We need a six-axis collaborative robot arm with a two-finger gripper for our catalogue. Small assembly shops and technical colleges keep asking for one they can bolt to a bench and work beside without a fence. It has to carry 5 kg on top of its gripper, anywhere in a reach of at least 800 mm from the centre of its foot. Every joint should manage 150°/s, and the base and wrist joints should turn at least 300° each way. Repeatability is ±0.1 mm. The first job is picking up 210 mm wide panels with 4 mm thick edges. Arm and gripper together stay under 28 kg, so two people can lift them. It's for dusty workshops with the odd splash, so IP54, and no cable along the arm for sleeves to catch on.

Our control cabinet exists: 48 V, 1 kW, CAN and an emergency stop, through one cable at the foot. Our benches have six M6 threads on a 132 mm circle, with two 8 mm dowels on the same circle, opposite each other and midway between bolts. Tools go on an ISO 9409-1-50-4-M6 face. If the power fails, the arm must stop and hold its load, and the gripper must keep its grip. A technician must be able to free a joint by hand with the power off. It has to notice when it bumps someone, and customers will ask about ISO 10218-1.

Plan on 500 a year. It should cost us no more than €7,000 to make, without the cabinet. We have an ordinary machine and assembly shop with welding and printers. Outside we can get forging, plastics and rubber, every usual kind of casting, composites, sheet metal, extrusions, springs, electronics and coatings.

## Design

**1. The shoulder sets the scale**

I number the joints J1 (base) to J6 (tool). With links of 408 and 390 mm and a 115 mm wrist offset, the tool's axis gets 913 mm from J2 and 118 mm to the side of J1: √(913² + 118²) = 921 mm of reach.

- J2: the payload alone asks 5 × 9.81 × 0.913 = 45 Nm. With the arm and gripper I estimate 132 Nm stretched out, about 140 with a panel held at the worst wrist angle, and 130 within the brief's 800 mm.
- J3: about 61 Nm stretched out and 70 at the worst wrist angle, also estimates.
- J4: a panel in the claws hangs 245 mm along the tool's axis and 115 mm to the side, so 49 N × 0.27 m = 13 Nm; with the wrist's own weight, under 20.
- J5: 49 × 0.245 = 12 Nm from the payload.
- J1 and J6 mainly accelerate.

**2. Six joints from two modules**

Separate designs for six joints would multiply tools and spares, which the cost aim can't bear. One size throughout would put shoulder-sized joints at the wrist, where J2 has to lift them. So there are two sizes, three of each: 120 mm across for J1 to J3, 94 mm for J4 to J6. J3's 61 Nm is beyond the small one.

A wrist whose three axes meet in a point needs its own gearing. An offset wrist takes three like joints and costs only the 115 mm offsets.

**3. Gears without backlash**

A good planetary gearbox with 3 arcminutes of play would move the tool 0.00087 × 913 = 0.8 mm. Strain wave gears avoid that, and their units include a crossed-roller output bearing. With the flexspline held, 100:1 becomes 101.

- Large: size 25, 1.8 Nm motor; 1.8 × 101 × 0.77 = 140 Nm rated, 200 peak.
- Small: size 17, 0.45 Nm motor; 34 Nm rated, 54 peak.
- Speed: 3,000 rpm / 101 = 178°/s.

J2 has no reserve over its worst standing load. The next gear, about 142 mm across, would need a third, much larger housing. I keep size 25 for now, and the drive cuts its current back as the winding warms. If J2's measured load within 800 mm passes 140 Nm, it needs that gear and a stronger motor after all. The bearings' tilt ratings still have to be checked against the chosen supplier's data.

**4. Links that pass each other**

With both links in one plane, the elbow couldn't fold far. Here the tubes run side by side, 71 mm apart, and a cast bend brings the forearm back to within 3 mm of J1's axis. The elbow turns ±160° from straight.

Long cast links would need long cores, so I use extruded 6061 tube, 75 × 4 and 60 × 3 mm, butt welded to turned flanges. Swinging the payload ranges over an estimated 180 Nm in the upper weld: 180,000 / 15,040 mm³ = 12 MPa, against 14.6 allowed for ten million cycles. A 3 mm wall would give 15.3 and fail.

**5. Wires through turning joints**

Slip rings in six joints cost too much, and outside cables are ruled out. Each motor shaft is hollow, and a still thinner tube, turning with the output, shields the wires. Its bore is 18 or 13 mm. Rubber grips at both ends of each length take the twist, with 7 mm of slack.

1,000 W / 48 V is 21 A, so two pairs on 15 A plugs run as far as the elbow and one pair beyond. The motors add up to 2.1 kW, so the controller shares out the supply.

**6. A brake that gives way**

Without power, a spring lifts a pin between the points of a star on the motor shaft. A rigid star would leave the gear to absorb ½ × 11.4 kg m² × 3.11² = 55 J (estimated inertia). So the star slips between two bronze faces, pressed by a wave washer.

At J2 the washer gives 450 N. With friction as low as 0.12, the joint holds 2 × 0.12 × 450 × 0.0182 × 101 = 199 Nm, 1.4 times its worst load. More force would endanger the gear: a hard stop may already put 366 Nm on it, against its momentary 369. Shims therefore set the slip to 2.7 Nm on the shaft.

**7. Sensing and heat**

A 20-bit encoder reads each output directly; one step at 920 mm is 0.006 mm. Bumps are found from motor current, which saves six torque sensors but feels less. A second processor on each drive board checks the first.

The large boards' transistors lie on an aluminium plate and post that lead to the motor's rear plate.

**8. Shells that open where the work is**

The cap's rim slants 23° or 25°. It clears the side branch, yet on a large joint's far side it lies 40 mm below the drive board's top, so plugs and encoders are within reach.

Housings, foot and bend are sand cast in A356. The room behind a branch is wider than its mouth, which a solid die core couldn't leave, and dies for six shapes wouldn't pay at 500 to 1,000 of each a year. Round the electronics the housings' walls are 4 mm, and machining is kept to openings, seats and holes. Caps, at 1,500 of each size a year, justify moulds.

**9. Holding a panel**

A bought servo gripper with its own power-off brake gives 100 N a jaw. At a friction of 0.2 that lifts 2 × 100 × 0.2 = 40 N, less than the payload's 49. So the claws reach 3 mm under the panel's edge, in a groove 6 mm high. The lips open to 234 mm, and the grooves close to 196.

**Who makes what**

- Foundry: six shapes, eight castings an arm; we machine and drill them in jigs, and a coater paints them.
- Lathe: motor cases, shafts, output and tube flanges, rear plates, hubs and brake parts. Shafts and wire tubes are 42CrMo4, hardened and ground for the seals.
- Laser: carriers, spiders, stars and wire bridges; also the seam rings, which are then rolled.
- Moulds: PC-ABS caps, NBR bands, grommets and release buttons.
- Mill: adapter, fingers, claws, heat posts and the strips for the pick-up.
- Bought: gears, frameless motors, bearings, seals, encoders, solenoids, connectors and gripper.

**Building and opening it**

1. Bond stator and rotor, and close the motor.
2. Fit motor, gear and output flange from the seam end, and the brake from the cap end. Run in its linings and set its shim now, because the encoders will cover it.
3. Add the encoders, set both code rings on a 0.7 mm feeler, then fit the board.
4. Run in each joint and record its friction.
5. Join the links from the foot outward, feeding the leads through, and close each seam with its ring and band before adding the next link.
6. Plug in, bond the release buttons into the caps, and close them.
7. Calibrate, then mount the gripper.

To free a joint without power, press the button in its cap: the stem pushes the solenoid's tail down and releases the brake. Prop the arm first, or it falls. For service, four screws free a cap.

**Against the brief**

- 5 kg throughout the 800 mm: not yet sure. Standing, J2 needs an estimated 130 of its 140 Nm before the end stops' weight, so its load must be measured with them fitted; at full stretch J2 has no reserve. Fast work there is for part of a cycle only; to be tested.
- Reach: met, 921 mm against 800.
- Speed: met, 178°/s, but missed where J2 must lower a load far out more slowly: half speed is 89°/s, against the 150 asked. We must ask whether slower lowering will do; otherwise J2 needs a larger gear and a stronger brake.
- Turning range: met, ±360° at base and wrist against 300. The limits are in software, with no hard stops. With the power off they don't act, and a joint freed by hand could overtwist its wires, so each joint still needs a hard stop just past its range.
- ±0.1 mm: to be tested.
- Panels: met, 210 mm wide with 4 mm edges, but the edges must stand more than 2 mm clear of the bench to let the lips under. So two aluminium strips, 5 mm high and 150 mm long, come in the box, to lie across under the panels at the pick-up.
- Under 28 kg: met on an estimate of 21.2 kg; to be weighed.
- IP54: to be tested, and only with the foot's open sole on a flat plate.
- No cable along the arm: met; outside are only the gripper's short lead and the cable at the foot.
- 48 V, 1 kW, CAN, emergency stop, bench and tool face: met. The controller keeps the arm to 21 A, and one 25 A socket at the foot has five poles for power, CAN and earth. The cabinet's stop ramps the drives down and cuts the 48 V, which sets the brakes. The foot has six M6 holes and two 8 mm dowel holes on 132 mm, the tool face four M6 threads on 50 mm.
- Holding without power: met by calculation. Stopping is weaker: from full speed and load near level, J2 could drop an estimated 28°, or 50° at the lowest friction. So the controller caps J2's lowering speed by load and reach, down to 89°/s with 5 kg at full stretch; half the speed leaves a quarter of the energy. Drop and gear load need a stop test, which has to confirm the cap.
- Gripper keeps its grip: met at rest with the panel level, by its brake and the lips, but missed on edge and in a fast swing. Turned on edge, a 5 kg panel could slide out along the grooves, where only friction holds it. So could a level one if J1's brake stops a fast swing: 5 × 2.7 × 101 / 11.4 × 0.913 = 109 N against 50, the jaws' 40 and 10 from the panel's weight on the lips. The claws need end stops set to the panel's length, which we must ask for; they add to J2's load.
- Freeing by hand: met, by a sealed rubber button in each cap, over the solenoid's tail. Taking the cap off first would be slow if someone is trapped. The button goes in 4 mm, 1 mm of play and the brake's 3 mm stroke, and lies 2.5 mm deep, so that a flat hand on the cap doesn't press it.
- Noticing bumps and ISO 10218-1: to be tested; no safety level is certified. Before anyone works beside it unfenced, contact forces must be measured, speeds limited to suit and the safety functions assessed.
- €7,000: not costed. Shared joints, sand castings and current sensing serve it, but quotes for the bought parts and castings must be added up with our own hours.

The model that follows lacks the claws' end stops, the joints' hard stops and the strips for the pick-up. The end stops, the joints' hard stops, J2's load measurement and lowering speed, the costing, the stop and contact tests and the assessment of the safety functions hold up its release.

design.py (build123d, millimetres) builds the pieces and their assembly, and ends with product, the parts list, where each made piece names the folder of its shop programs. Its other words: bodies: what moves as one, the first standing still; joins: how the copies of a body hold; joints: a tree, each at 0 in the pose drawn; holds_by: the pair that keeps a setting, or hand, or load; stops: copies that meet at the end of a range; couples: gears, screws, belts and cables; springs: their two ends; cables: drawn only; order: each copy with the way it comes from, and how far; show: about six seconds of the product at work; stands: false if it is held, hung or bolted down; mounted: what a wall, door or bench holds; yearly: how many are made in a year; spec: the ratings, loads, sizes and flows of such a product; drives: what moves each axis; tools: tool points with their payload; unit: two parts of one bought reducer or screw. Part 1 of 3:

FILE: design.py
"""Six-axis collaborative arm, 5 kg class, with a two-finger gripper.

Two joint sizes, three of each. A joint's pieces share one origin: the middle of the housing's
seam face, with z toward the cap and x toward the side branch.
"""
import cmath
import math
from collections import defaultdict
from functools import cache
from types import SimpleNamespace

from build123d import *


# ---------------------------------------------------------------- links and pose
BASE_HEIGHT, UPPER_ARM, FOREARM = 82, 408, 390
FOOT_TURN, SHOULDER_LEAN, ELBOW_BEND, WRIST_PITCH, WRIST_YAW, TOOL_TURN = 13, 3, 96, 9, 90, -112
GEAR_RATIO = 101  # a 100:1 strain wave gear with its flexspline held

# ---------------------------------------------------------------- the two joint sizes
LARGE = SimpleNamespace(
    name="Large", dia=120, length=136, slant=23, slant_z=100, cap_round=8, cap_circle=103,
    branch_dia=118, branch_z=63, neck_x=65, face_x=69, ring=8.5, band=5,
    link_tube=75, link_wall=4, link_flange=114, link_thick=10, link_circle=102, link_screw=(5, 16), link_sink=3,
    neck=116, spigot=108, neck_bore=92, link_pilot=88, seam_screws=10, seam_screw=(4, 10), seam_screw_z=-7.9, pin_circle=98,
    gear_size=25, gear_dia=110, spline_dia=85, flex_dia=62, gear_ring_z=7, gear_top=28, gear_pilot=88, gear_seals=(65, 90),
    gear_circle=102, gear_screw=(4, 35), output_circle=77, output_screw=(4, 12),
    wave_web=(6, 11), wave_circle=28, wave_screw=(3, 10), tube_seal=(20, 35, 5), shaft_seal=(35, 47, 7),
    case_dia=92, case_hub=54, ledge=(33, 42), rim_z=69, deck=74, cap_pillar=85,
    stator_dia=80, stator_bore=55, stack=(39, 61), winding=5, rotor_bore=36,
    front=(35, 47, 7), rear=(30, 42, 7), rear_z=64, collar=39, shoulder=33.5, shaft_bore=22, shaft_relief=25,
    circlip=(28.6, 1.6, 1.5, 35), star_root=44, star_tip=60, code_ring=(34, 48), wire_tube=(20, 18),
    brake_washer=(41.5, 0.8), brake_waves=3, brake_squeeze=0.8, preload_strip=0.6, shim=42, tube_bearing=(20, 27, 4),
    board_dia=94, board_bore=24, bus_pairs=(7.5, -7.5), bus_inset=9, branch_can=(38, -19), can_turn=150, lane=5.5, phase_wire=2.2,
)
SMALL = SimpleNamespace(
    name="Small", dia=94, length=114, slant=25, slant_z=79, cap_round=7, cap_circle=77,
    branch_dia=92, branch_z=52, neck_x=52, face_x=55, ring=7, band=4,
    link_tube=60, link_wall=3, link_flange=90, link_thick=8, link_circle=78, link_screw=(4, 12), link_sink=2,
    neck=90, spigot=83, neck_bore=68, link_pilot=66, seam_screws=8, seam_screw=(3, 8), seam_screw_z=-6.9, pin_circle=74,
    gear_size=17, gear_dia=80, spline_dia=60, flex_dia=42, gear_ring_z=5, gear_top=21, gear_pilot=62, gear_seals=(44, 64),
    gear_circle=74, gear_screw=(3, 25), output_circle=54, output_screw=(3, 10),
    wave_web=(4.5, 8), wave_circle=20.5, wave_screw=(2.5, 8), tube_seal=(15, 28, 4), shaft_seal=(25, 35, 4),
    case_dia=64, case_hub=40, ledge=(25, 35), rim_z=50, deck=55, cap_pillar=70,
    stator_dia=52, stator_bore=33, stack=(30, 44), winding=3.5, rotor_bore=26,
    front=(25, 37, 7), rear=(20, 27, 4), rear_z=47, collar=29, shoulder=22.5, shaft_bore=16, shaft_relief=16,
    circlip=(19, 1.3, 1.2, 23.5), star_root=32, star_tip=45, code_ring=(24, 34), wire_tube=(15, 13),
    brake_washer=(28, 0.4), brake_waves=3, brake_squeeze=0.6, preload_strip=0.3, shim=28, tube_bearing=(15, 21, 4),
    board_dia=69, board_bore=17, bus_pairs=(0,), bus_inset=8, branch_can=(29.5, -11.5), can_turn=120, lane=3.5, phase_wire=1.6,
)

# ---------------------------------------------------------------- common to both sizes
BLEND, CAP_STEP, CAP_DRAFT, NOTCH_WIDE, NOTCH_DEEP, CORNER_TURN = 6, 0.8, 1, 7, 6.5, 45
CAP_LIP, CAP_LIP_STEP = 3, 0.1
RING_THICK, RING_GAP, BAND_THICK = 0.8, 1, 1.9
WALL, CAP_WALL, NOTCH_FLOOR, GASKET, GASKET_SQUEEZED = 4, 2.2, 2.5, 3, 2
CAP_WASHER = (3, 6, 0.5)  # seals a cap screw's head
BUTTON, BUTTON_SEAT, BUTTON_SINK, BUTTON_GAP = (22, 0.8, 7), (26, 17, 1.5), 2.5, 1  # the release button's width, skin and stem; its seat's collar, hole and ledge; how deep it lies, and its play over the solenoid's tail
SEAM_GAP, HEAD_SINK, GEAR_FACE, WAVE_FACE = 1, 0.2, -4, -3
GEAR_SCREWS, OUTPUT_SCREWS = 12, 16  # the gear unit's two screw rings
SLIP, PILOT, BOND, PRESS, RING_FIT = 0.04, 0.09, 0.06, 0.03, 0.012  # on the diameter: turned and milled pilots, bonded seats, bushes, bearing seats (k5)
CENTRED, CLOSE, LOOSE = 0.01, 0.02, 0.3  # on the diameter: the pilots between gear and wave generator, those of hubs and rear plate, and what must not centre
GEAR_BRIM, DIAPHRAGM, GEAR_SPIGOT, O_RING, O_GROOVE = 3.5, 0.5, 2.3, 1.5, (2, 1.15)  # the gear unit's pilot recess and its O-ring grooves
SEAL_FIT = 0.2  # a lip seal's rubber skin over its bore, DIN 3760
LEAD_IN, EDGE, TUBE_EDGE, BUSH = 0.5, 0.3, 0.2, (0.6, 5)  # chamfers; wall and length of a cable bush
BAND_STRETCH, BAND_LIP, BAND_ROOT, BAND_LEAN, BAND_SQUEEZE = 1.3, 0.85, -2.2, 30, 0.25  # the seam band's stretch on the diameter; its lip's thickness, root, lean and squeeze
PIN, REAM_STOCK, LEDGE_STOCK = (3, 8), 0.2, 1.5  # the locating pin at each seam; what reamer and mill take off
BEARING_LIP, PLATE_SPIGOT, LEAD_NOTCH, PLATE_SCREW_TURN = 1.5, 2, (14, 7.5), -22.5
LEAD_SLOT, FLAT, OUTPUT_SCREW_TURN = (0.5, 3), 0.3, 155  # land and corner of the rear plate's slot; the flats for the set screws
LINK_COLLAR, LINK_SPIGOT, LINK_SEAT, BACKING = 5, 3, 21, (2, 5)  # the weld's height over the flange's face; wall and length of the lip that backs it

# Heights above the motor's rear plate
STAR_H, STAR_THICK, STAR_POINTS, STAR_GAP, PRESSURE_PLATE, BRAKE_WASHER, SHIM = 4.5, 2, 4, 0.5, 1.5, 1.3, 1
KEYWAY, KEY_PLAY = (4, 1.2), 0.15  # width and depth; the tab's play a side
PRELOAD_WASHER, PRELOAD_SQUEEZE, PRELOAD_WAVES = 1, 0.4, 4
BRAKE_TURN, BRAKE_FLOOR, BRAKE_STROKE, BRAKE_PIN, BRAKE_HEAD, BRAKE_PLAY, BRAKE_SLEEVE = 202.5, -4, 3, 7, 9, 0.15, 10
BRAKE_OVERRUN, POLE_SHIM = 0.4, 0.2  # room under the released pin's skirt and head; the brass shim that the solenoid's plunger seats on
SPRING, SPRING_FREE, SPRING_COILS = (4.5, 0.4, 6), 12, 7
SOLENOID, SOLENOID_THREAD, SOLENOID_ROD, RELEASE_ROD, RELEASE_HOLE, RELEASE_PROUD = (13, 20), (10, 1, 5.5), 2.5, 3, 4, 7
PILLAR, PILLAR_STUD, SPACER, SPACER_TUBE, BOARD_STANDOFF, STUD, STUD_ENTRY, CARRIER, PCB = 12, 4.5, 8, (3.2, 6), 12, 30, 6, 2, 1.6
SPIDER, SPIDER_LIP, SPIDER_ARM, SPIDER_RIM = 4, 1, 7, 4
CAP_PILLAR_DIA, FORK_PRONG, FORK_PAST = 6, 4, 1.5
MOTOR_HUB_H, SHAFT_END_H, TUBE_END_H, CODE_RING, READ_GAP, READ_CHIP = 13, 19, 38.5, 2, 1.4, 0.7
OUTPUT_HUB_H, HUB_WALL, HUB_FLANGE, SET_SCREW = 38, 4, (1.5, 1), (3, 4)
SPIDER_H = PILLAR + CARRIER + SPACER + PCB
READER_H = (SPIDER_H - PCB, SPIDER_H + SPIDER)
BOARD_H = READER_H[1] + PCB + BOARD_STANDOFF

# The large joints' heat path from the power stage to the motor's rear plate
HEAT_POST, HEAT_POST_Y, HEAT_SCREW, HEAT_SCREW_PITCH, HEAT_POST_ROOM = (25, 8), 36, (4, 45), 15, 1
HEAT_PLATE, HEAT_PLATE_Y, HEAT_NOTCH, HEAT_CORNER, GAP_FILLER = (46, 28, 4), 15.5, (28, 13.5), 2, 2.5
HEAT_PLATE_H = BOARD_H - GAP_FILLER - HEAT_PLATE[2]

# Sockets on the boards: width, depth, height, and how far the plug stands out
SOCKETS = {"Bus": (10, 13, 5.2, 6.5), "Motor": (12, 13, 5.2, 6.5), "Signal": (5.8, 4, 4.2, 2), "Brake": (6.8, 6, 2, 2),
           "Encoder": (8, 4.2, 2.9, 2), "Sensor": (4, 4.2, 2.9, 2), "Tool": (13.3, 4, 4.2, 2)}
BUS_PITCH, PHASE_PITCH, POWER_PIN, BUS_WIRE, CAN_WIRE, THIN_WIRE, FLAT_CABLE = 5, 3.5, 1.9, 2.2, 2, 1.2, 1
POWER_PINS = {"Bus": (13.1, (-BUS_PITCH / 2, BUS_PITCH / 2)), "Motor": (13.2, (-PHASE_PITCH, 0, PHASE_PITCH))}  # behind the mouth, and across
BEND_RATIO, WIRE_PINCH, COMB, COMB_GATHER = 3.2, 0.2, 3, 0.7  # bend radius in cable diameters; the rubber grips' pinch, and the comb's thickness and how closely it gathers the cores
BRIDGE, BRIDGE_RIM, BRIDGE_ARM, BRIDGE_CIRCLE, BRIDGE_SPACER, BRIDGE_SCREW = 1.5, 4, 9, 48, 9, (3, 16)  # the grommet's plate at each end of the bus
LANE_SPREAD, LANE_ARC, BUNDLE_TURN = 0.7, 85, 140  # the arc that the cores lie on in a branch, and its turn from their arc in the grommet

# The bus: each core's socket on a board, the pin that it takes there (across the mouth), its diameter and its colour
CORES = {
    "48 V": ("bus", BUS_PITCH / 2, BUS_WIRE, "red rubber"), "0 V": ("bus", -BUS_PITCH / 2, BUS_WIRE, "black rubber"), "CAN": ("CAN", 0, CAN_WIRE, "blue rubber"),
    "second 48 V": ("second bus", BUS_PITCH / 2, BUS_WIRE, "red rubber"), "second 0 V": ("second bus", -BUS_PITCH / 2, BUS_WIRE, "black rubber"),
}

for s in (LARGE, SMALL):
    s.seam = s.ring + s.band
    s.seam_seal = s.spigot - 2 * O_GROOVE[0]
    s.pillar_circle = (s.case_dia + s.stator_dia) / 2
    s.brake_radius = s.star_tip / 2 + 2
    s.front_z = s.ledge[0] - s.front[2]
    s.seal_z = s.front_z - BEARING_LIP - s.shaft_seal[2]
    s.clip_z = s.deck + STAR_H + STAR_THICK + PRESSURE_PLATE + BRAKE_WASHER + SHIM
    s.groove_z = s.clip_z + s.circlip[2] - s.circlip[1]
    s.tube_bearing_z = s.deck + SPIDER_H + SPIDER_LIP
    s.ring_z = [s.deck + READER_H[0] - READ_GAP - CODE_RING, s.deck + READER_H[1] + PCB + READ_GAP]
    s.hub_dia = s.wire_tube[0] + 2 * HUB_WALL
    s.board_top = s.deck + BOARD_H + PCB
    s.tube_z = -s.seam + 1.5
    s.ledge_dia = s.dia - 2 * WALL - 1

# ---------------------------------------------------------------- foot, elbow, tool flange, gripper
FOOT_DIA, FOOT_RIM, FOOT_CIRCLE, FOOT_BOLTS, FLUTE, FLUTE_FLOOR = 150, 6, 132, 6, 12, 14
FOOT_WALL, FOOT_BOSS, FOOT_DOWEL, FOOT_DOWEL_TURN, FOOT_RUN_ON = 6, 20, (8, 8), 30, 2.5
INLET_Z, INLET_Y, INLET_BOSS, INLET_THREAD = 26, 76, 34, (20, 1.5)
BEND_DROP, BEND_REACH, BEND_STRAIGHT = 62, 75, 8
BEND_WALLS = (13, 9, 5, 4.5, 4.5, 4.5, 5, 8, 16, 15)
TOOL_DIA, TOOL_BODY, TOOL_BEVEL, TOOL_FACE, TOOL_SOCKET_Z = 92, -36, 4, -43, -22
ISO_PILOT, ISO_RECESS, ISO_CIRCLE, ISO_DOWEL = 63, (31.5, 6), 50, 6  # ISO 9409-1-50-4-M6
TOOL_FLOOR, TOOL_BOARD, TOOL_SPACER, TOOL_BOARD_SCREW, TOOL_THREAD, TOOL_SEAT = -30, 58, 4, (3, 22), (8, 0.5), 12
GRIPPER, GRIPPER_CORNER, GRIPPER_BEVEL, ADAPTER, GRIPPER_SCREWS = (120, 54, 78), 4, (22, 16), 10, (108, 40)
JAW, JAW_X, JAW_SCREWS, JAW_TRAVEL = (12, 24, 22), 22, 12, (-9, 13)
GLAND, GLAND_X, GLAND_Z, GLAND_RISE = 9, 72, -26, 14
FINGER, CLAW, CLAW_HOOK = (12, 22, 53), (92, 14, 10), (10, 8)
CLAW_LIP, CLAW_SCREW, CLAW_SINK = (3, 2), (5, 16), 5.4  # the lip's reach under the work and its thickness

# ---------------------------------------------------------------- screws: pitch, clearance hole, cap head, key
THREADS = {2.5: (0.45, 2.9, 4.5, 2), 3: (0.5, 3.4, 5.5, 2.5), 4: (0.7, 4.5, 7, 3), 5: (0.8, 5.5, 8.5, 4), 6: (1, 6.6, 10, 5)}
UP, DOWN = (Align.CENTER, Align.CENTER, Align.MIN), (Align.CENTER, Align.CENTER, Align.MAX)
FLIP = Rot(180, 0, 0)


def pitch(d):
    return THREADS[d][0]


def clearance(d):
    return THREADS[d][1]


def counterbore(d):
    return THREADS[d][2] + 1


def countersink(d):
    return 2.24 * d + 2 * HEAD_SINK


def thread_depth(engaged, d):
    """Full thread for a screw that enters so far."""
    return engaged + 2 * pitch(d)


def circle(dia, count, z=0, turn=0):
    """Places on a bolt circle."""
    return [Rot(0, 0, turn + 360 * k / count) * Pos(dia / 2, 0, z) for k in range(count)]


def radial(dia, count, z, turn=0):
    """Places round a rim, each with z pointing outward."""
    return [place * Rot(0, 90, 0) for place in circle(dia, count, z, turn)]


def chamfered(profile):
    """Corners (diameter, z) or (diameter, z, chamfer) as plain (radius, z) points."""
    corners, points = [Vector(p[0] / 2, p[1]) for p in profile], []
    for k, (p, here) in enumerate(zip(profile, corners)):
        neighbours = (corners[k - 1], corners[(k + 1) % len(corners)])
        points += [here + (other - here).normalized() * p[2] for other in neighbours] if len(p) > 2 else [here]
    return [(p.X, p.Y) for p in points]


def section(profile):
    """The half section of a round piece."""
    with BuildSketch(Plane.XZ) as half:
        Polygon(*chamfered(profile), align=None)
    return half.sketch


def ring_profile(bore, dia, z0, z1, edge=EDGE):
    return [(d, z, edge) if edge else (d, z) for d, z in ((bore, z0), (dia, z0), (dia, z1), (bore, z1))]


def turned(profile):
    with BuildPart() as piece:
        revolve(section(profile), Axis.Z)
    return piece.part


def bore(places, dia, depth):
    """Cuts a hole below each place."""
    with Locations(*places):
        Cylinder(dia / 2, depth, align=DOWN, mode=Mode.SUBTRACT)


def tap(places, d, depth):
    """Cuts a blind thread below each place, drilled two pitches deeper."""
    bore(places, d, depth)
    bore(places, d - pitch(d), depth + 2 * pitch(d))


def sink(places, d):
    """Cuts a screw's countersink below each place."""
    radius = countersink(d) / 2 + HEAD_SINK / 2
    with Locations(*(place * Pos(0, 0, HEAD_SINK / 2) for place in places)):
        Cone(1, radius, radius - 1, align=DOWN, mode=Mode.SUBTRACT)


def ream(places, dia, depth):
    """Cuts a blind dowel hole below each place, drilled a little deeper."""
    bore(places, dia, depth)
    bore(places, dia - REAM_STOCK, depth + 2 * LEAD_IN)


# ================================================================ hole patterns that two pieces share
def branch(s, x):
    """The frame of a branch face: z out of it, x toward the cap."""
    return Location(Plane((x, 0, s.branch_z), x_dir=(0, 0, 1), z_dir=(1, 0, 0)))


def slant(s, lift=0):
    return Plane(Pos(0, 0, s.slant_z) * Rot(0, -s.slant, 0)).offset(lift)


def seam_holes(s, dia):
    return radial(dia, s.seam_screws, s.seam_screw_z, 180 / s.seam_screws)


def link_holes(s, z=0):
    return circle(s.link_circle, s.seam_screws, z, 180 / s.seam_screws)


def pin_hole(s, z=0):
    return circle(s.link_circle, 1, z)


def neck_pin(s, z):
    return circle(s.pin_circle, 1, z, 180)


def bridge_holes(z):
    return circle(BRIDGE_CIRCLE, 2, z, 90)


def heat_holes(z):
    return [Pos(x * HEAT_SCREW_PITCH / 2, HEAT_POST_Y, z) for x in (-1, 1)]


def gear_holes(s, z):
    return circle(s.gear_circle, GEAR_SCREWS, z)


def output_holes(s, z):
    return circle(s.output_circle, OUTPUT_SCREWS, z)


def wave_holes(s, z):
    return circle(s.wave_circle, 4, z)


def plate_holes(s, z):
    return circle(s.pillar_circle, 4, z, PLATE_SCREW_TURN)


def pillar_holes(s, z):
    return circle(s.pillar_circle, 4, z, CORNER_TURN)


def cap_holes(s, z):
    return circle(s.cap_circle, 4, z, CORNER_TURN)


def brake_place(s, z=0):
    """The brake pin's axis, with x pointing away from the joint's."""
    return circle(2 * s.brake_radius, 1, z, BRAKE_TURN)[0]


def flipped(places):
    return [place * FLIP for place in places]


def seam_thread(s):
    return thread_depth(s.seam_screw[1] + HEAD_SINK - (s.neck - s.spigot) / 2, s.seam_screw[0])


def link_thread(s):
    return thread_depth(s.link_screw[1] - s.link_thick + s.link_sink, s.link_screw[0])


# ================================================================ castings
def cut_neck(s, place):
    """The neck that takes a joint's output flange; its radial screws lie under the seam ring."""
    top, floor = -SEAM_GAP, -s.seam
    outside = [(s.neck, floor), (s.dia + 10, floor), (s.dia + 10, 5), (s.neck, 5)]
    inside = [(0, floor), (s.spigot, floor), (s.spigot, top - LEAD_IN), (s.spigot + 2 * LEAD_IN, top), (s.neck + 2, top), (s.neck + 2, 5), (0, 5)]
    for profile in (outside, inside):
        add(place * turned(profile), mode=Mode.SUBTRACT)
    drill_neck(s, place)


def drill_neck(s, place):
    """The countersinks lie as near the neck's shoulder as their cutter allows, which leaves the seam band an unbroken land of 1 (large) or 1.1 (small)."""
    d, floor = s.seam_screw[0], -s.seam
    holes = [place * hole for hole in seam_holes(s, s.neck)]
    bore(holes, clearance(d), (s.neck - s.spigot) / 2 + 1)
    sink(holes, d)
    ream([place * hole for hole in neck_pin(s, floor)], PIN[0], PIN[1] / 2)


def cut_link_face(s, place):
    """The face that takes a tube's flange: pilot bore, screw ring and locating pin."""
    depth = LINK_SPIGOT + 1
    add(place * turned([(0, -depth), (s.link_pilot, -depth), (s.link_pilot, -LEAD_IN), (s.link_pilot + 2 * LEAD_IN, 0), (0, 0)]), mode=Mode.SUBTRACT)
    tap([place * hole for hole in link_holes(s)], s.link_screw[0], link_thread(s))
    ream([place * hole for hole in pin_hole(s)], PIN[0], PIN[1] / 2)


def housing_skin(s, reach):
    """Barrel and branch, blended, and longer than the housing at both ends of the barrel."""
    with BuildPart() as skin:
        with Locations((0, 0, -2 * BLEND)):
            Cylinder(s.dia / 2, s.length + 4 * BLEND, align=UP, rotation=(0, 0, 180))
        with BuildSketch(Plane.YZ):
            with Locations((0, s.branch_z)):
                Circle(s.branch_dia / 2)
        extrude(amount=reach)
        fillet(skin.edges().filter_by(GeomType.BSPLINE), BLEND)
    return skin.part


def housing_room(s, mouth, reach):
    """The cored room above the gear's ledge and in the branch."""
    floor = s.ledge[1] + LEDGE_STOCK
    with BuildPart() as room:
        with Locations(branch(s, 0)):
            Cylinder(s.branch_dia / 2 - WALL, s.dia / 2 - WALL - 2, align=UP)
            Cylinder(mouth / 2, reach, align=UP)
        with Locations((0, 0, floor)):
            Cylinder(s.dia / 2, floor, align=DOWN, rotation=(0, 0, 180), mode=Mode.SUBTRACT)
            Cylinder(s.dia / 2 - WALL, s.length + 20 - floor, align=UP, rotation=(0, 0, 180))
    return room.part


def branch_end(s, necked):
    """Where the branch ends, and its cored bore."""
    return (s.neck_x + s.seam - SEAM_GAP, s.neck_bore) if necked else (s.face_x, s.link_pilot - 4)


def housing(s, necked):
    """A joint's housing; the branch takes the next joint on a neck, or a tube's flange on its face."""
    reach, mouth = branch_end(s, necked)
    seat, floor = s.ledge
    with BuildPart() as piece:
        add(housing_skin(s, reach))
        split(bisect_by=Plane.XY, keep=Keep.TOP)
        split(bisect_by=slant(s), keep=Keep.BOTTOM)
        add(housing_room(s, mouth, reach), mode=Mode.SUBTRACT)
        gear_seat = [(0, 0), (s.gear_dia + 2 * LEAD_IN, 0), (s.gear_dia, LEAD_IN), (s.gear_dia, seat), (s.case_dia + 1, seat), (s.case_dia + 1, floor),
                     (s.ledge_dia, floor), (s.ledge_dia, floor + 2 * LEDGE_STOCK), (0, floor + 2 * LEDGE_STOCK)]
        revolve(section(gear_seat), Axis.Z, mode=Mode.SUBTRACT)
        bore(gear_holes(s, floor), s.gear_screw[0], floor - seat)
        tap(cap_holes(s, floor), 3, thread_depth(PILLAR_STUD, 3))
        if necked:
            cut_neck(s, branch(s, s.neck_x + s.seam))
        else:
            cut_link_face(s, branch(s, s.face_x))
    return piece.part


def make_base_housing():
    return housing(LARGE, necked=True)


def make_arm_housing():
    return housing(LARGE, necked=False)


def make_forearm_housing():
    return housing(SMALL, necked=False)


def make_wrist_housing():
    return housing(SMALL, necked=True)


BEND_END = Location(Plane((BEND_REACH, 0, -LARGE.seam - BEND_DROP), x_dir=(0, 0, 1), z_dir=(1, 0, 0)))


def bend_body(walls):
    """The reducing bend: round sections on a quarter ellipse and a short straight, less their walls."""
    steps, rings = len(walls) - 2, []
    for k, wall in enumerate(walls):
        turn = math.pi / 2 * min(k / steps, 1)
        x = (BEND_REACH - BEND_STRAIGHT) * (1 - math.cos(turn)) + BEND_STRAIGHT * (k > steps)
        plane = Plane((x, 0, -LARGE.seam - BEND_DROP * math.sin(turn)), x_dir=(0, 1, 0), z_dir=(math.sin(turn), 0, -math.cos(turn)))
        dia = LARGE.branch_dia + (SMALL.branch_dia - LARGE.branch_dia) * k / (steps + 1)
        rings.append(Face(Wire.make_circle(dia / 2 - wall, plane)))
    with BuildPart() as body:
        loft(rings)
    return body.part


def make_elbow_bend():
    with BuildPart() as piece:
        add(bend_body([0] * len(BEND_WALLS)))
        add(bend_body(BEND_WALLS), mode=Mode.SUBTRACT)
        add(turned([(LARGE.spigot, -LARGE.seam), (LARGE.neck, -LARGE.seam), (LARGE.neck, -SEAM_GAP), (LARGE.spigot, -SEAM_GAP, LEAD_IN)]), rotation=(0, 0, 90))
        drill_neck(LARGE, Pos())
        cut_link_face(SMALL, BEND_END)
    return piece.part


FOOT_TOP, FOOT_END = BASE_HEIGHT - LARGE.seam, BASE_HEIGHT - SEAM_GAP + FOOT_RUN_ON
INLET = Location(Plane((0, INLET_Y, INLET_Z), x_dir=(1, 0, 0), z_dir=(0, 1, 0)))


def foot_skin(pad=0):
    """The cone with the socket's boss, running on below the sole and above the neck; pad adds stock to the boss."""
    outside = [(0, -FOOT_RUN_ON), (FOOT_DIA + 0.4, -FOOT_RUN_ON), (FOOT_DIA, FOOT_RIM), (LARGE.branch_dia + 1, FOOT_TOP), (LARGE.branch_dia + 0.4, FOOT_END), (0, FOOT_END)]
    with BuildPart() as skin:
        revolve(section(outside), Axis.Z)
        with BuildSketch(Plane(INLET).offset(pad)):
            Circle(INLET_BOSS / 2)
            Polygon((-INLET_BOSS / 2, 0), (INLET_BOSS / 2, 0), (INLET_BOSS / 2 + 1, INLET_Z + FOOT_RUN_ON), (-INLET_BOSS / 2 - 1, INLET_Z + FOOT_RUN_ON), align=None)
        extrude(amount=-INLET_BOSS / 2 - pad)
    return skin.part


def foot_room():
    """The cored room, with a boss at each bolt and dowel."""
    inside = [(0, -FOOT_RUN_ON), (FOOT_DIA - 2 * FOOT_WALL + 2, -FOOT_RUN_ON), (LARGE.spigot + 3, FOOT_TOP - 12), (LARGE.neck_bore + 1, FOOT_TOP - 7), (LARGE.neck_bore, FOOT_END), (0, FOOT_END)]
    with BuildPart() as room:
        revolve(section(inside), Axis.Z)
        with Locations(*circle(FOOT_CIRCLE, FOOT_BOLTS, -FOOT_RUN_ON), *circle(FOOT_CIRCLE, 2, -FOOT_RUN_ON, FOOT_DOWEL_TURN)):
            Cone(FOOT_BOSS / 2 - 1, FOOT_BOSS / 2 + 1, FOOT_TOP, align=UP, mode=Mode.SUBTRACT)
    return room.part


def make_foot():
    with BuildPart() as piece:
        add(foot_skin())
        add(foot_room(), mode=Mode.SUBTRACT)
        split(bisect_by=Plane.XY, keep=Keep.TOP)
        cut_neck(LARGE, Pos(0, 0, BASE_HEIGHT))
        bore(circle(FOOT_CIRCLE, FOOT_BOLTS, FOOT_TOP), FLUTE, FOOT_TOP - FLUTE_FLOOR)
        bore(circle(FOOT_CIRCLE, FOOT_BOLTS, FLUTE_FLOOR), clearance(6), FLUTE_FLOOR)  # six M6 on a 132 circle
        ream(flipped(circle(FOOT_CIRCLE, 2, 0, FOOT_DOWEL_TURN)), *FOOT_DOWEL)
        bore([INLET], INLET_THREAD[0], INLET_BOSS / 2 + 2)
    return piece.part


# ================================================================ covers
def cap_lip(s, low):
    """The bead round the cap's rim, which comes out to the housing's skin."""
    with BuildPart() as lip:
        with Locations((0, 0, low)):
            Cylinder(s.dia / 2 - CAP_LIP_STEP, s.length - low, align=UP)
        split(bisect_by=slant(s, GASKET_SQUEEZED + CAP_LIP), keep=Keep.BOTTOM)
    return lip.part


def cap_body(s, wall=0):
    """The cap's outside, or its inside at that wall, running on below the slanted rim."""
    low = s.slant_z - s.dia / 2 * math.tan(math.radians(s.slant)) - 5
    floor = s.length - NOTCH_DEEP - (NOTCH_FLOOR if wall else 0)
    with BuildPart() as body:
        with BuildSketch(Plane.XY.offset(low)):
            Circle(s.dia / 2 - CAP_STEP - wall)
        extrude(amount=s.length - wall - low, taper=CAP_DRAFT)
        fillet(body.edges().sort_by(Axis.Z)[-1], s.cap_round - wall)
        if not wall:
            add(cap_lip(s, low))
        with BuildSketch(Plane.XY.offset(floor)):
            with PolarLocations(s.cap_circle / 2 + NOTCH_WIDE, 4, CORNER_TURN):
                SlotCenterToCenter(2 * NOTCH_WIDE, NOTCH_WIDE + 2 * wall)
        extrude(amount=2 * NOTCH_DEEP, taper=-2 * CAP_DRAFT, mode=Mode.SUBTRACT)
    return body.part


def button_place(s):
    """The ledge in the cap that the release button lies on, over the solenoid's tail."""
    return brake_place(s, s.length - BUTTON_SINK - BUTTON[1])


def cap(s):
    collar, hole, ledge = BUTTON_SEAT
    with BuildPart() as piece:
        add(cap_body(s))
        add(cap_body(s, CAP_WALL), mode=Mode.SUBTRACT)
        with Locations(button_place(s) * Pos(0, 0, BUTTON_SINK)):
            Cylinder(collar / 2, BUTTON_SINK + ledge, align=DOWN)
        split(bisect_by=slant(s, GASKET_SQUEEZED), keep=Keep.TOP)
        bore(cap_holes(s, s.length), clearance(3), 2 * NOTCH_DEEP)
        bore([brake_place(s, s.length)], BUTTON[0] + LOOSE, BUTTON_SINK + BUTTON[1])
        bore([button_place(s)], hole, 2 * ledge)
    return piece.part


def make_large_cap():
    return cap(LARGE)


def make_small_cap():
    return cap(SMALL)


def release_button(s):
    """A rubber skin, bonded onto the cap's sunken ledge. Its stem hangs just clear of the solenoid's tail while the brake is set; a finger on it frees the joint without power."""
    width, skin, stem = BUTTON
    low = s.board_top + RELEASE_PROUD + BRAKE_STROKE + BUTTON_GAP - button_place(s).position.Z
    return turned([(0, low), (stem, low, EDGE), (stem, 0), (width, 0), (width, skin), (0, skin)])


def make_large_release_button():
    return release_button(LARGE)


def make_small_release_button():
    return release_button(SMALL)


def gasket_edges(s):
    """Half axes of the gasket's outer and inner ellipse."""
    return [(r / math.cos(math.radians(s.slant)), r) for r in (s.dia / 2 - 0.5, s.dia / 2 - WALL)]


def gasket(s):
    """Self-adhesive closed-cell foam, which the cap squeezes by a third."""
    outer, inner = gasket_edges(s)
    with BuildPart() as piece:
        with BuildSketch():
            Ellipse(*outer)
            Ellipse(*inner, mode=Mode.SUBTRACT)
        extrude(amount=GASKET)
    return piece.part


def make_large_gasket():
    return gasket(LARGE)


def make_small_gasket():
    return gasket(SMALL)


def seam_ring_arc(s):
    return 360 - math.degrees(2 * RING_GAP / s.neck)


def seam_ring(s):
    """A split ring that springs over the neck and hides its screws."""
    with BuildPart() as piece:
        revolve(section(ring_profile(s.neck, s.neck + 2 * RING_THICK, -s.seam, -s.band, 0)), Axis.Z, seam_ring_arc(s))
    return piece.part


def make_large_seam_ring():
    return seam_ring(LARGE)


def make_small_seam_ring():
    return seam_ring(SMALL)


def seam_band_profile(s):
    """A rubber band, as moulded, that is stretched onto the neck. Its greased flap bends inward on the next housing's face, away from the edge: about 17 N and 0.2 N m."""
    inside, lean = s.neck - BAND_STRETCH, math.radians(BAND_LEAN)
    outside = inside + 2 * BAND_THICK
    tip = outside - 2 * (BAND_SQUEEZE - BAND_ROOT) * math.tan(lean)
    return [(inside, -s.band), (outside, -s.band), (outside, BAND_ROOT), (tip, BAND_SQUEEZE), (tip - 2 * BAND_LIP * math.cos(lean), BAND_SQUEEZE - BAND_LIP * math.sin(lean)),
            (outside - 2 * BAND_LIP / math.cos(lean), BAND_ROOT), (inside, BAND_ROOT)]


def make_large_seam_band():
    return turned(seam_band_profile(LARGE))


def make_small_seam_band():
    return turned(seam_band_profile(SMALL))


# ================================================================ tubes
UPPER_TUBE = UPPER_ARM - 2 * (LARGE.face_x + LINK_SEAT)
FOREARM_TUBE = FOREARM - BEND_REACH - SMALL.face_x - 2 * LINK_SEAT


def link_tube(s, length):
    with BuildPart() as piece:
        with BuildSketch():
            Circle(s.link_tube / 2)
            Circle(s.link_tube / 2 - s.link_wall, mode=Mode.SUBTRACT)
        extrude(amount=length)
    return piece.part


def make_upper_tube():
    return link_tube(LARGE, UPPER_TUBE)


def make_forearm_tube():
    return link_tube(SMALL, FOREARM_TUBE)


def tube_flange_profile(s, stock=0):
    """A weld neck of the tube's own section, with a lip that centres the tube and backs a full-penetration butt weld (FAT 25: 14.6 MPa for ten million cycles).
    Swinging the payload at reach ranges over 180 N m and 12 MPa in the upper tube's weld, and 86 N m and 12 MPa in the forearm's.
    Face and pilot are cut to size once the tube is welded on; until then they carry stock."""
    pilot, lip, top = s.link_pilot - PILOT + 2 * stock, s.link_tube - 2 * s.link_wall - LOOSE, s.link_thick + LINK_COLLAR
    collar, way, end = s.link_tube + 7, s.link_tube - 2 * (s.link_wall + BACKING[0]), LINK_SEAT + BACKING[1]
    return [(way, -LINK_SPIGOT, LEAD_IN), (pilot, -LINK_SPIGOT, LEAD_IN), (pilot, -stock), (s.link_flange, -stock, LEAD_IN + stock), (s.link_flange, s.link_thick, 1),
            (collar, s.link_thick), (collar, top, 1), (s.link_tube, top, 2), (s.link_tube, LINK_SEAT), (lip, LINK_SEAT), (lip, end, LEAD_IN), (way, end, 1)]


def tube_flange(s):
    with BuildPart() as piece:
        revolve(section(tube_flange_profile(s)), Axis.Z)
        bore(link_holes(s, s.link_thick), clearance(s.link_screw[0]), s.link_thick)
        bore(link_holes(s, s.link_thick), counterbore(s.link_screw[0]), s.link_sink)
        bore(flipped(pin_hole(s)), PIN[0] + 0.1, PIN[1] / 2 + 0.5)
    return piece.part


def make_large_tube_flange():
    return tube_flange(LARGE)


def make_small_tube_flange():
    return tube_flange(SMALL)


# ================================================================ drive train
def output_flange_profile(s):
    """The rebate on its lower edge holds the O-ring that shuts the spigot and the seam screws' holes off from the wiring."""
    outside, pilot, seat, rebate = s.spigot - PILOT, s.spline_dia + SLIP, s.wire_tube[0] + BOND, O_GROOVE[1] - s.seam
    return [(s.wire_tube[1], -s.seam, LEAD_IN), (s.seam_seal, -s.seam), (s.seam_seal, rebate), (outside, rebate, EDGE), (outside, -SEAM_GAP, EDGE), (pilot, -SEAM_GAP, LEAD_IN),
            (pilot, GEAR_FACE), (seat, GEAR_FACE, LEAD_IN), (seat, s.tube_z), (s.wire_tube[1], s.tube_z)]


BRIDGE_THREAD = thread_depth(BRIDGE_SCREW[1] - BRIDGE - BRIDGE_SPACER, BRIDGE_SCREW[0])


def output_sink(s):
    return s.output_screw[0] + 0.4


def output_flange(s):
    d = s.output_screw[0]
    with BuildPart() as piece:
        revolve(section(output_flange_profile(s)), Axis.Z)
        bore(output_holes(s, GEAR_FACE), clearance(d), s.seam)
        bore(flipped(output_holes(s, -s.seam)), counterbore(d) - 0.5, output_sink(s))
        bore(flipped(neck_pin(s, -s.seam)), PIN[0] + 0.1, PIN[1] / 2 + 0.5)
        tap(seam_holes(s, s.spigot), s.seam_screw[0], seam_thread(s))
        if s is LARGE:  # for the wire bridge in the foot
            tap(flipped(bridge_holes(-s.seam)), BRIDGE_SCREW[0], BRIDGE_THREAD)
    return piece.part


def make_large_output_flange():
    return output_flange(LARGE)


def make_small_output_flange():
    return output_flange(SMALL)


def cut_flat(dia, low, turn=0):
    """The flat for a set screw, from that height to the end."""
    with Locations(*circle(dia - 2 * FLAT, 1, low, turn)):
        Box(2 * FLAT, dia, dia, align=(Align.MIN, Align.CENTER, Align.MIN), mode=Mode.SUBTRACT)


def tube_flat_z(s):
    return s.ring_z[1] + CODE_RING


def wire_tube(s):
    """Turns with the output, shields the wires from the motor shaft and carries the output encoder; a bus plug passes through it and its bushes."""
    with BuildPart() as piece:
        revolve(section(ring_profile(s.wire_tube[1], s.wire_tube[0], s.tube_z, s.deck + TUBE_END_H, TUBE_EDGE)), Axis.Z)
        cut_flat(s.wire_tube[0], tube_flat_z(s))
    return piece.part


def make_large_wire_tube():
    return wire_tube(LARGE)


def make_small_wire_tube():
    return wire_tube(SMALL)


def motor_case_profile(s):
    """Its spigot centres the motor in the gear's pilot recess and stops short of the diaphragm; its flange is free in the housing."""
    floor, lip, seal, seat, flange = s.ledge[0], s.collar + 2, s.shaft_seal[1], s.front[1] - RING_FIT, s.gear_dia - LOOSE
    spigot, low = s.gear_pilot - CENTRED, s.gear_top - GEAR_SPIGOT
    return [(seal, s.seal_z, LEAD_IN), (s.case_hub, s.seal_z, EDGE), (s.case_hub, low), (spigot, low, EDGE), (spigot, s.gear_top), (flange, s.gear_top), (flange, floor, LEAD_IN),
            (s.case_dia, floor), (s.case_dia, s.rim_z, EDGE), (s.stator_dia, s.rim_z, LEAD_IN), (s.stator_dia, s.stack[0]), (s.stator_dia - 2, s.stack[0]),
            (s.stator_dia - 2, floor), (seat, floor, LEAD_IN), (seat, s.front_z), (lip, s.front_z), (lip, s.front_z - BEARING_LIP), (seal, s.front_z - BEARING_LIP)]


def motor_case(s):
    with BuildPart() as piece:
        revolve(section(motor_case_profile(s)), Axis.Z)
        bore(gear_holes(s, s.ledge[0]), clearance(s.gear_screw[0]), s.ledge[0] - s.gear_top)
        tap(plate_holes(s, s.rim_z), 3, thread_depth(5, 3))
        with Locations((0, s.pillar_circle / 2, s.rim_z)):  # way out for the stator's leads
            Box(LEAD_NOTCH[0], 12, LEAD_NOTCH[1], align=DOWN, mode=Mode.SUBTRACT)
    return piece.part


def make_large_motor_case():
    return motor_case(LARGE)


def make_small_motor_case():
    return motor_case(SMALL)


def motor_shaft_profile(s, stock=0):
    """The nose, which centres the wave generator and is the seal's hardened track, and both bearing seats are ground; until then they carry stock."""
    nose, end, seat, rear_end = s.wave_web[1], s.deck + SHAFT_END_H, s.rotor_bore - BOND, s.rear_z + s.rear[2]
    track, front, rear = (dia + 2 * stock for dia in (s.front[0] - CENTRED, s.front[0] + RING_FIT, s.rear[0] + RING_FIT))
    relief = [(s.shaft_relief, s.front_z + 2), (s.shaft_bore, s.front_z)] * (s.shaft_relief > s.shaft_bore)
    return [(s.shaft_bore, nose, EDGE), (track, nose, LEAD_IN + stock), (track, s.front_z - LEAD_IN), (front, s.front_z), (front, s.ledge[0]), (s.collar, s.ledge[0]),
            (s.collar, s.stack[0] - 1), (seat, s.stack[0] - 1), (seat, s.stack[1] + 1, LEAD_IN), (s.shoulder, s.stack[1] + 1), (s.shoulder, s.rear_z),
            (rear, s.rear_z), (rear, rear_end), (s.rear[0], rear_end + LEAD_IN), (s.rear[0], end, LEAD_IN), (s.shaft_relief, end, EDGE), *relief]


def wave_thread(s):
    return thread_depth(s.wave_screw[1] - s.wave_web[1] + s.wave_web[0], s.wave_screw[0])


def keyway_length():
    """From the shaft's end to the centre of the keyway's round end, just below the pressure plate."""
    return SHAFT_END_H - STAR_H - STAR_THICK + STAR_GAP


def motor_shaft(s):
    with BuildPart() as piece:
        revolve(section(motor_shaft_profile(s)), Axis.Z)
        revolve(section(ring_profile(s.circlip[0], s.collar, s.groove_z, s.groove_z + s.circlip[1], 0)), Axis.Z, mode=Mode.SUBTRACT)  # DIN 471 groove; the clip bears on its upper flank
        cut_flat(s.rear[0], s.deck + MOTOR_HUB_H, 180)
        with BuildSketch(Plane.YZ.offset(s.rear[0] / 2 - KEYWAY[1])):  # for the pressure plate's tab
            with Locations((0, s.deck + SHAFT_END_H)):
                SlotCenterToCenter(2 * keyway_length(), KEYWAY[0], rotation=90)
        extrude(amount=2 * KEYWAY[1], mode=Mode.SUBTRACT)
        tap(flipped(wave_holes(s, s.wave_web[1])), s.wave_screw[0], wave_thread(s))
    return piece.part


def make_large_motor_shaft():
    return motor_shaft(LARGE)


def make_small_motor_shaft():
    return motor_shaft(SMALL)


def rear_plate_profile(s):
    """The rear bearing slides into its seat, and is bonded there under the wave washer's preload."""
    seat, spigot, low, lip_z = s.rear[1] + CLOSE, s.stator_dia - CLOSE, s.rim_z - PLATE_SPIGOT, s.rear_z + s.rear[2] + PRELOAD_WASHER
    hub, lip = s.rear[1] + 6, s.rear[1] - 3
    return [(seat, s.rear_z, LEAD_IN), (hub, s.rear_z, EDGE), (hub, low), (spigot, low, LEAD_IN), (spigot, s.rim_z), (s.case_dia, s.rim_z, EDGE),
            (s.case_dia, s.deck, EDGE), (lip, s.deck, EDGE), (lip, lip_z), (seat, lip_z)]


def rear_plate(s):
    with BuildPart() as piece:
        revolve(section(rear_plate_profile(s)), Axis.Z)
        bore(plate_holes(s, s.deck), clearance(3), s.deck - s.rim_z)
        bore(pillar_holes(s, s.deck), 3, s.deck - s.rim_z)
        bore([brake_place(s, s.deck)], BRAKE_SLEEVE, -BRAKE_FLOOR - LEAD_IN)
        bore([brake_place(s, s.deck)], BRAKE_SLEEVE - REAM_STOCK, -BRAKE_FLOOR)
        if s is LARGE:
            bore(heat_holes(s.deck), HEAT_SCREW[0], s.deck - s.rim_z + PLATE_SPIGOT)
        with BuildSketch(Plane.XY.offset(s.rim_z)):  # the stator's leads fold up into this slot while the motor passes the housing's ledge
            with Locations((0, s.stator_dia / 2 + LEAD_SLOT[0])):
                RectangleRounded(LEAD_NOTCH[0], LEAD_NOTCH[0], LEAD_SLOT[1], align=(Align.CENTER, Align.MIN))
        extrude(amount=s.deck - s.rim_z, mode=Mode.SUBTRACT)
    return piece.part


def make_large_rear_plate():
    return rear_plate(LARGE)


def make_small_rear_plate():
    return rear_plate(SMALL)


# ================================================================ brake and encoders
def friction_ring_profile(s):
    """Stands on the rear bearing; the star is pressed between it and the pressure plate, so that the star slips when it strikes the pin."""
    hole, low, top = s.rear[0] + 0.1, s.rear_z + s.rear[2], s.deck + STAR_H
    return [(hole, low, EDGE), (s.shoulder, low), (s.shoulder, top - 2), (s.star_root - 2, top - 2), (s.star_root - 2, top, EDGE), (hole, top, EDGE)]


def make_large_friction_ring():
    return turned(friction_ring_profile(LARGE))


def make_small_friction_ring():
    return turned(friction_ring_profile(SMALL))


def pressure_plate(s):
    """The clutch's upper lining. Its tab runs in the shaft's keyway, so the star slips between two bronze faces, and wave washer, shim and circlip never turn on the shaft."""
    with BuildPart() as piece:
        with BuildSketch():
            Circle(s.star_root / 2 - 1)
            Circle(s.rear[0] / 2 + KEY_PLAY, mode=Mode.SUBTRACT)
            with Locations((s.rear[0] / 2 - KEYWAY[1] + KEY_PLAY, 0)):
                Rectangle(2 * KEYWAY[1], KEYWAY[0] - 2 * KEY_PLAY, align=(Align.MIN, Align.CENTER))
        extrude(amount=PRESSURE_PLATE)
    return piece.part


def make_large_pressure_plate():
    return pressure_plate(LARGE)


def make_small_pressure_plate():
    return pressure_plate(SMALL)


def star_outline(s):
    """Root and tip corners of the four points. They lean so far that the brake pin's head meets a flank, not a corner."""
    corners = ((s.star_root, -20), (s.star_tip, -5), (s.star_tip, 5), (s.star_root, 20), (s.star_root, 180 / STAR_POINTS))
    return [tuple(Vector(dia / 2, 0).rotate(Axis.Z, 360 * (k + 0.5) / STAR_POINTS + turn))[:2] for k in range(STAR_POINTS) for dia, turn in corners]


def brake_star(s):
    with BuildPart() as piece:
        with BuildSketch():
            Polygon(*star_outline(s), align=None)
            Circle(s.rear[0] / 2 + 0.15, mode=Mode.SUBTRACT)
        extrude(amount=STAR_THICK)
    return piece.part


def make_large_brake_star():
    return brake_star(LARGE)


def make_small_brake_star():
    return brake_star(SMALL)


PIN_TOP, SLEEVE_LENGTH, SLEEVE_STEP = STAR_H - STAR_GAP - BRAKE_FLOOR, PILLAR - BRAKE_FLOOR, 0.8 - BRAKE_FLOOR
SLEEVE_THREAD, SLEEVE_WINDOW = SOLENOID_THREAD[2] - CARRIER + 1.5 * SOLENOID_THREAD[1], (1.5, STAR_THICK + 2 * STAR_GAP)  # the window's floor from the axis, and its height

BRAKE_PIN_PROFILE = [(SPRING[0] + 0.5, BRAKE_OVERRUN), (BRAKE_PIN - BRAKE_PLAY, BRAKE_OVERRUN, EDGE),
                     (BRAKE_PIN - BRAKE_PLAY, SLEEVE_STEP + BRAKE_OVERRUN), (BRAKE_HEAD - BRAKE_PLAY, SLEEVE_STEP + BRAKE_OVERRUN),
                     (BRAKE_HEAD - BRAKE_PLAY, PIN_TOP, TUBE_EDGE), (0, PIN_TOP), (0, SPRING[2]), (SPRING[0] + 0.5, SPRING[2])]
BRAKE_SLEEVE_PROFILE = [(BRAKE_PIN, LEAD_IN, EDGE), (BRAKE_SLEEVE + PRESS, LEAD_IN, EDGE), (BRAKE_SLEEVE + PRESS, -BRAKE_FLOOR), (SOLENOID[0], -BRAKE_FLOOR), (SOLENOID[0], SLEEVE_LENGTH, EDGE),
                        (BRAKE_HEAD, SLEEVE_LENGTH), (BRAKE_HEAD, SLEEVE_STEP), (BRAKE_PIN, SLEEVE_STEP, EDGE)]


def make_brake_pin():
    """The solenoid's rod holds it down under the star; without power the spring lifts its head between the points.
    Held down, it stays clear of the rear plate and the sleeve's step, so that the plunger always reaches its seat.
    With 3 N on 6 g it rises the star's 2 mm in 2.9 ms; a gap takes 3.6 ms (large) or 3.4 ms (small) to pass at 3000 rpm, so it seats fully up to 3400 rpm."""
    return turned(BRAKE_PIN_PROFILE)


def make_brake_sleeve():
    """Stands between rear plate and carrier, held at both. The star reaches in through its window, its wall backs the pin's head, and its thread centres the solenoid."""
    with BuildPart() as piece:
        revolve(section(BRAKE_SLEEVE_PROFILE), Axis.Z)
        bore([Pos(0, 0, SLEEVE_LENGTH)], SOLENOID_THREAD[0], SLEEVE_THREAD)
        with Locations((-SLEEVE_WINDOW[0], 0, PIN_TOP)):
            Box(SOLENOID[0], SOLENOID[0], SLEEVE_WINDOW[1], align=(Align.MAX, Align.CENTER, Align.MIN), mode=Mode.SUBTRACT)
    return piece.part


def make_brake_spring():
    return turned(ring_profile(SPRING[0] - 2 * SPRING[1], SPRING[0], 0, SPRING[2], 0))


def carrier_edges(s):
    return s.code_ring[1] + 1, s.case_dia + 2


def cut_post_way(s):
    """The notch in a large joint's discs through which the heat post rises."""
    if s is LARGE:
        with BuildSketch() as way:
            with Locations((0, HEAT_POST_Y - HEAT_POST[1] / 2 - HEAT_POST_ROOM)):
                RectangleRounded(HEAT_POST[0] + 2 * HEAT_POST_ROOM, HEAT_POST[0], HEAT_POST_ROOM, align=(Align.CENTER, Align.MIN))
        extrude(way.sketch, amount=CARRIER, mode=Mode.SUBTRACT)


def carrier(s):
    """Holds the top of the brake's sleeve and carries the encoder readers; its four forks steady the cap's pillars against a push on the cap."""
    (hole, outside), fork, reach = carrier_edges(s), CAP_PILLAR_DIA + 0.1, s.cap_circle / 2
    with BuildPart() as piece:
        with BuildSketch():
            Circle(outside / 2)
            with PolarLocations(reach + FORK_PAST, 4, CORNER_TURN):
                Rectangle(reach / 2, fork + 2 * FORK_PRONG, align=(Align.MAX, Align.CENTER))
            with PolarLocations(reach + fork, 4, CORNER_TURN):
                SlotCenterToCenter(2 * fork, fork, mode=Mode.SUBTRACT)
            Circle(hole / 2, mode=Mode.SUBTRACT)
        extrude(amount=CARRIER)
        cut_post_way(s)
        bore(pillar_holes(s, CARRIER), clearance(3), CARRIER)
        bore([brake_place(s, CARRIER)], SOLENOID_THREAD[0] + LOOSE, CARRIER)
    return piece.part


def make_large_carrier():
    return carrier(LARGE)


def make_small_carrier():
    return carrier(SMALL)


def spider_hole(s):
    return s.tube_bearing[1] - 2.5


def spider(s):
    """Holds the bearing of the wire tube's free end still, so that the output encoder's ring doesn't follow the motor. It takes its place from the tube, and is then clamped."""
    seat = s.tube_bearing[1] + CLOSE
    with BuildPart() as piece:
        with BuildSketch():
            Circle(s.tube_bearing[1] / 2 + SPIDER_RIM)
            for turn in (CORNER_TURN, -CORNER_TURN):
                SlotCenterToCenter(s.pillar_circle, SPIDER_ARM, rotation=turn)
            with Locations(brake_place(s)):
                Circle(SOLENOID[0] / 2 + 0.6, mode=Mode.SUBTRACT)
            Circle(spider_hole(s) / 2, mode=Mode.SUBTRACT)
        extrude(amount=SPIDER)
        revolve(section([(0, SPIDER_LIP), (seat, SPIDER_LIP), (seat, SPIDER - EDGE), (seat + 2 * EDGE, SPIDER), (0, SPIDER)]), Axis.Z, mode=Mode.SUBTRACT)
        bore(pillar_holes(s, SPIDER), clearance(3), SPIDER)
    return piece.part


def make_large_spider():
    return spider(LARGE)


def make_small_spider():
    return spider(SMALL)


def motor_hub_profile(s):
    """Carries the motor's code ring under its reader. It slides on the shaft, and is locked with a 0.7 feeler between ring and chip."""
    hole, seat, collar, low, top = s.rear[0] + CLOSE, s.code_ring[0] - BOND, s.rear[0] + 12, s.deck + MOTOR_HUB_H, s.ring_z[0] + CODE_RING
    return [(hole, low, EDGE), (collar, low, EDGE), (collar, s.ring_z[0]), (seat, s.ring_z[0]), (seat, top, EDGE), (hole, top, EDGE)]


def output_hub_profile(s):
    """Carries the output's code ring over its reader. It slides down the wire tube onto a 0.7 feeler on the chip and is locked there, so no tolerance of the stack
    reaches the air gap; that leaves it 2 over the tube's bearing and 3.2 under the drive board."""
    hole, seat, flange, low, top = s.wire_tube[0] + CLOSE, s.code_ring[0] - BOND, s.code_ring[0] + 2 * HUB_FLANGE[0], s.ring_z[1], s.deck + OUTPUT_HUB_H
    shoulder = low + CODE_RING
    return [(hole, low, EDGE), (seat, low, EDGE), (seat, shoulder), (flange, shoulder), (flange, shoulder + HUB_FLANGE[1], EDGE), (s.hub_dia, shoulder + HUB_FLANGE[1]),
            (s.hub_dia, top, EDGE), (hole, top, EDGE)]


def motor_hub_screw(s):
    """The set screw's place where it meets the shaft's flat."""
    return radial(s.rear[0] - 2 * FLAT, 1, (s.deck + MOTOR_HUB_H + s.ring_z[0]) / 2, 180)[0]


def output_hub_screw(s):
    return radial(s.wire_tube[0] - 2 * FLAT, 1, s.deck + OUTPUT_HUB_H - 2.5, OUTPUT_SCREW_TURN)[0]


def hub(profile, screw):
    with BuildPart() as piece:
        revolve(section(profile), Axis.Z)
        bore([screw * Pos(0, 0, 9)], 3, 10)
    return piece.part


def make_large_motor_hub():
    return hub(motor_hub_profile(LARGE), motor_hub_screw(LARGE))


def make_small_motor_hub():
    return hub(motor_hub_profile(SMALL), motor_hub_screw(SMALL))


def make_large_output_hub():
    return hub(output_hub_profile(LARGE), output_hub_screw(LARGE))


def make_small_output_hub():
    return hub(output_hub_profile(SMALL), output_hub_screw(SMALL))


# ================================================================ heat path of the large drives
# Filler 0.9, plate 0.5, post 1.2 and two pasted faces 0.3 K/W: with the board's own faces, its 4.3 W at full load keep it 10 K over the motor's rear plate.
def make_heat_post():
    with BuildPart() as piece:
        with Locations((0, HEAT_POST_Y)):
            Box(*HEAT_POST, HEAT_PLATE_H, align=UP)
        bore(heat_holes(HEAT_PLATE_H), clearance(HEAT_SCREW[0]), HEAT_PLATE_H)
    return piece.part


def heat_plate_outline():
    """A horseshoe under the six transistors, clear of the motor socket's pins."""
    with BuildSketch() as outline:
        with Locations((0, HEAT_PLATE_Y)):
            Rectangle(*HEAT_PLATE[:2], align=(Align.CENTER, Align.MIN))
            Rectangle(*HEAT_NOTCH, align=(Align.CENTER, Align.MIN), mode=Mode.SUBTRACT)
        fillet(outline.vertices(), HEAT_CORNER)
    return outline.sketch


def make_heat_plate():
    with BuildPart() as piece:
        extrude(heat_plate_outline(), amount=HEAT_PLATE[2])
        bore(heat_holes(HEAT_PLATE[2]), clearance(HEAT_SCREW[0]), HEAT_PLATE[2])
        sink(heat_holes(HEAT_PLATE[2]), HEAT_SCREW[0])
    return piece.part


# ================================================================ boards
def board_sockets(s):
    """Each socket of a drive board: its kind, and the middle of its mouth on the board, with x pointing out of it."""
    edge, hole = s.board_dia / 2, s.board_bore / 2
    mouth = lambda x, y, turn: Pos(x, y, 0) * Rot(0, 0, turn)
    sockets = {}
    for bus, turn, y in zip(("bus", "second bus"), (0, 90), s.bus_pairs):
        sockets[f"centre {bus}"] = ("Bus", Rot(0, 0, turn) * mouth(-hole - 9.5, 0, 0))
        sockets[f"branch {bus}"] = ("Bus", mouth(edge - s.bus_inset, y, 0))
    return sockets | {
        "motor": ("Motor", mouth(0, edge - 8, 90)),
        "centre CAN": ("Signal", Rot(0, 0, s.can_turn) * mouth(-hole - 6, 0, 0)),
        "branch CAN": ("Signal", mouth(*s.branch_can, 0)),
        "brake": ("Brake", mouth(5 - edge, 12, 180)),
        "motor encoder": ("Encoder", mouth(-5.5, 3.5 - edge, -90)),
        "output encoder": ("Encoder", mouth(5.5, 3.5 - edge, -90)),
        "thermistor": ("Sensor", mouth(11.5, edge - 5, 90)),
    }


TOOL_SOCKETS = {"bus": ("Bus", Pos(-11.5, 0, 0)), "CAN": ("Signal", Rot(0, 0, 60) * Pos(-14, 0, 0)), "tool": ("Tool", Pos(23, 0, 0))}


def drill_pins(sockets):
    for kind, mouth in sockets.values():
        back, pins = POWER_PINS.get(kind, (0, ()))
        for across in pins:
            bore([mouth * Pos(-back, across, PCB)], POWER_PIN, PCB)


def drive_board(s):
    with BuildPart() as piece:
        with BuildSketch():
            Circle(s.board_dia / 2)
            Circle(s.board_bore / 2, mode=Mode.SUBTRACT)
        extrude(amount=PCB)
        bore(pillar_holes(s, PCB), 3.2, PCB)
        bore([brake_place(s, PCB)], RELEASE_HOLE, PCB)
        drill_pins(board_sockets(s))
    return piece.part


def make_large_drive_board():
    return drive_board(LARGE)


def make_small_drive_board():
    return drive_board(SMALL)


def make_tool_board():
    with BuildPart() as piece:
        with BuildSketch():
            Circle(TOOL_BOARD / 2)
        extrude(amount=PCB)
        bore(bridge_holes(PCB), 3.2, PCB)
        drill_pins(TOOL_SOCKETS)
    return piece.part


# ================================================================ strain reliefs of the bus
def spot(frame, *local):
    return (frame * Pos(*local)).position


def plug_back(kind, mouth, across=0):
    """Where a wire leaves its plug, from the board's top face."""
    return tuple(spot(mouth, SOCKETS[kind][3], across, SOCKETS[kind][2] / 2))


def cores_of(s):
    return [core for core, (use, *_) in CORES.items() if f"centre {use}" in board_sockets(s)]


def centre_lane(s, core):
    """Where a core goes down through the grommet, with x pointing back to its plug."""
    use, across, *_ = CORES[core]
    return Rot(0, 0, board_sockets(s)[f"centre {use}"][1].orientation.Z + 180) * Pos(s.lane, -across, 0)


def branch_pin(s, core):
    use, across, *_ = CORES[core]
    return plug_back(*board_sockets(s)[f"branch {use}"], across)


def comb_lane(s, core):
    """Where a core goes down through the comb, with x pointing outward."""
    radius = branch_pin(s, "48 V")[0] + BEND_RATIO * BUS_WIRE
    return circle(2 * radius, 1, 0, math.degrees(math.asin(COMB_GATHER * branch_pin(s, core)[1] / radius)))[0]


def grommet(s):
    """A slit stopper for the bore of a board or a bridge. Pushed in, it pinches each core, so that the joint's twist and the wires' weight don't reach the plugs behind it."""
    shank, head = s.board_bore + 2 * WIRE_PINCH, s.board_bore + 2
    with BuildPart() as piece:
        revolve(section([(0, -1), (shank, -1, LEAD_IN), (shank, PCB), (head, PCB), (head, PCB + 1), (0, PCB + 1)]), Axis.Z)
        with BuildSketch(Plane.XY.offset(-1)):
            for core in cores_of(s):
                with Locations(centre_lane(s, core) * Pos(head / 2, 0)):
                    SlotCenterToCenter(head, CORES[core][2] - WIRE_PINCH)
        extrude(amount=PCB + 2, mode=Mode.SUBTRACT)
    return piece.part


def make_large_grommet():
    return grommet(LARGE)


def make_small_grommet():
    return grommet(SMALL)
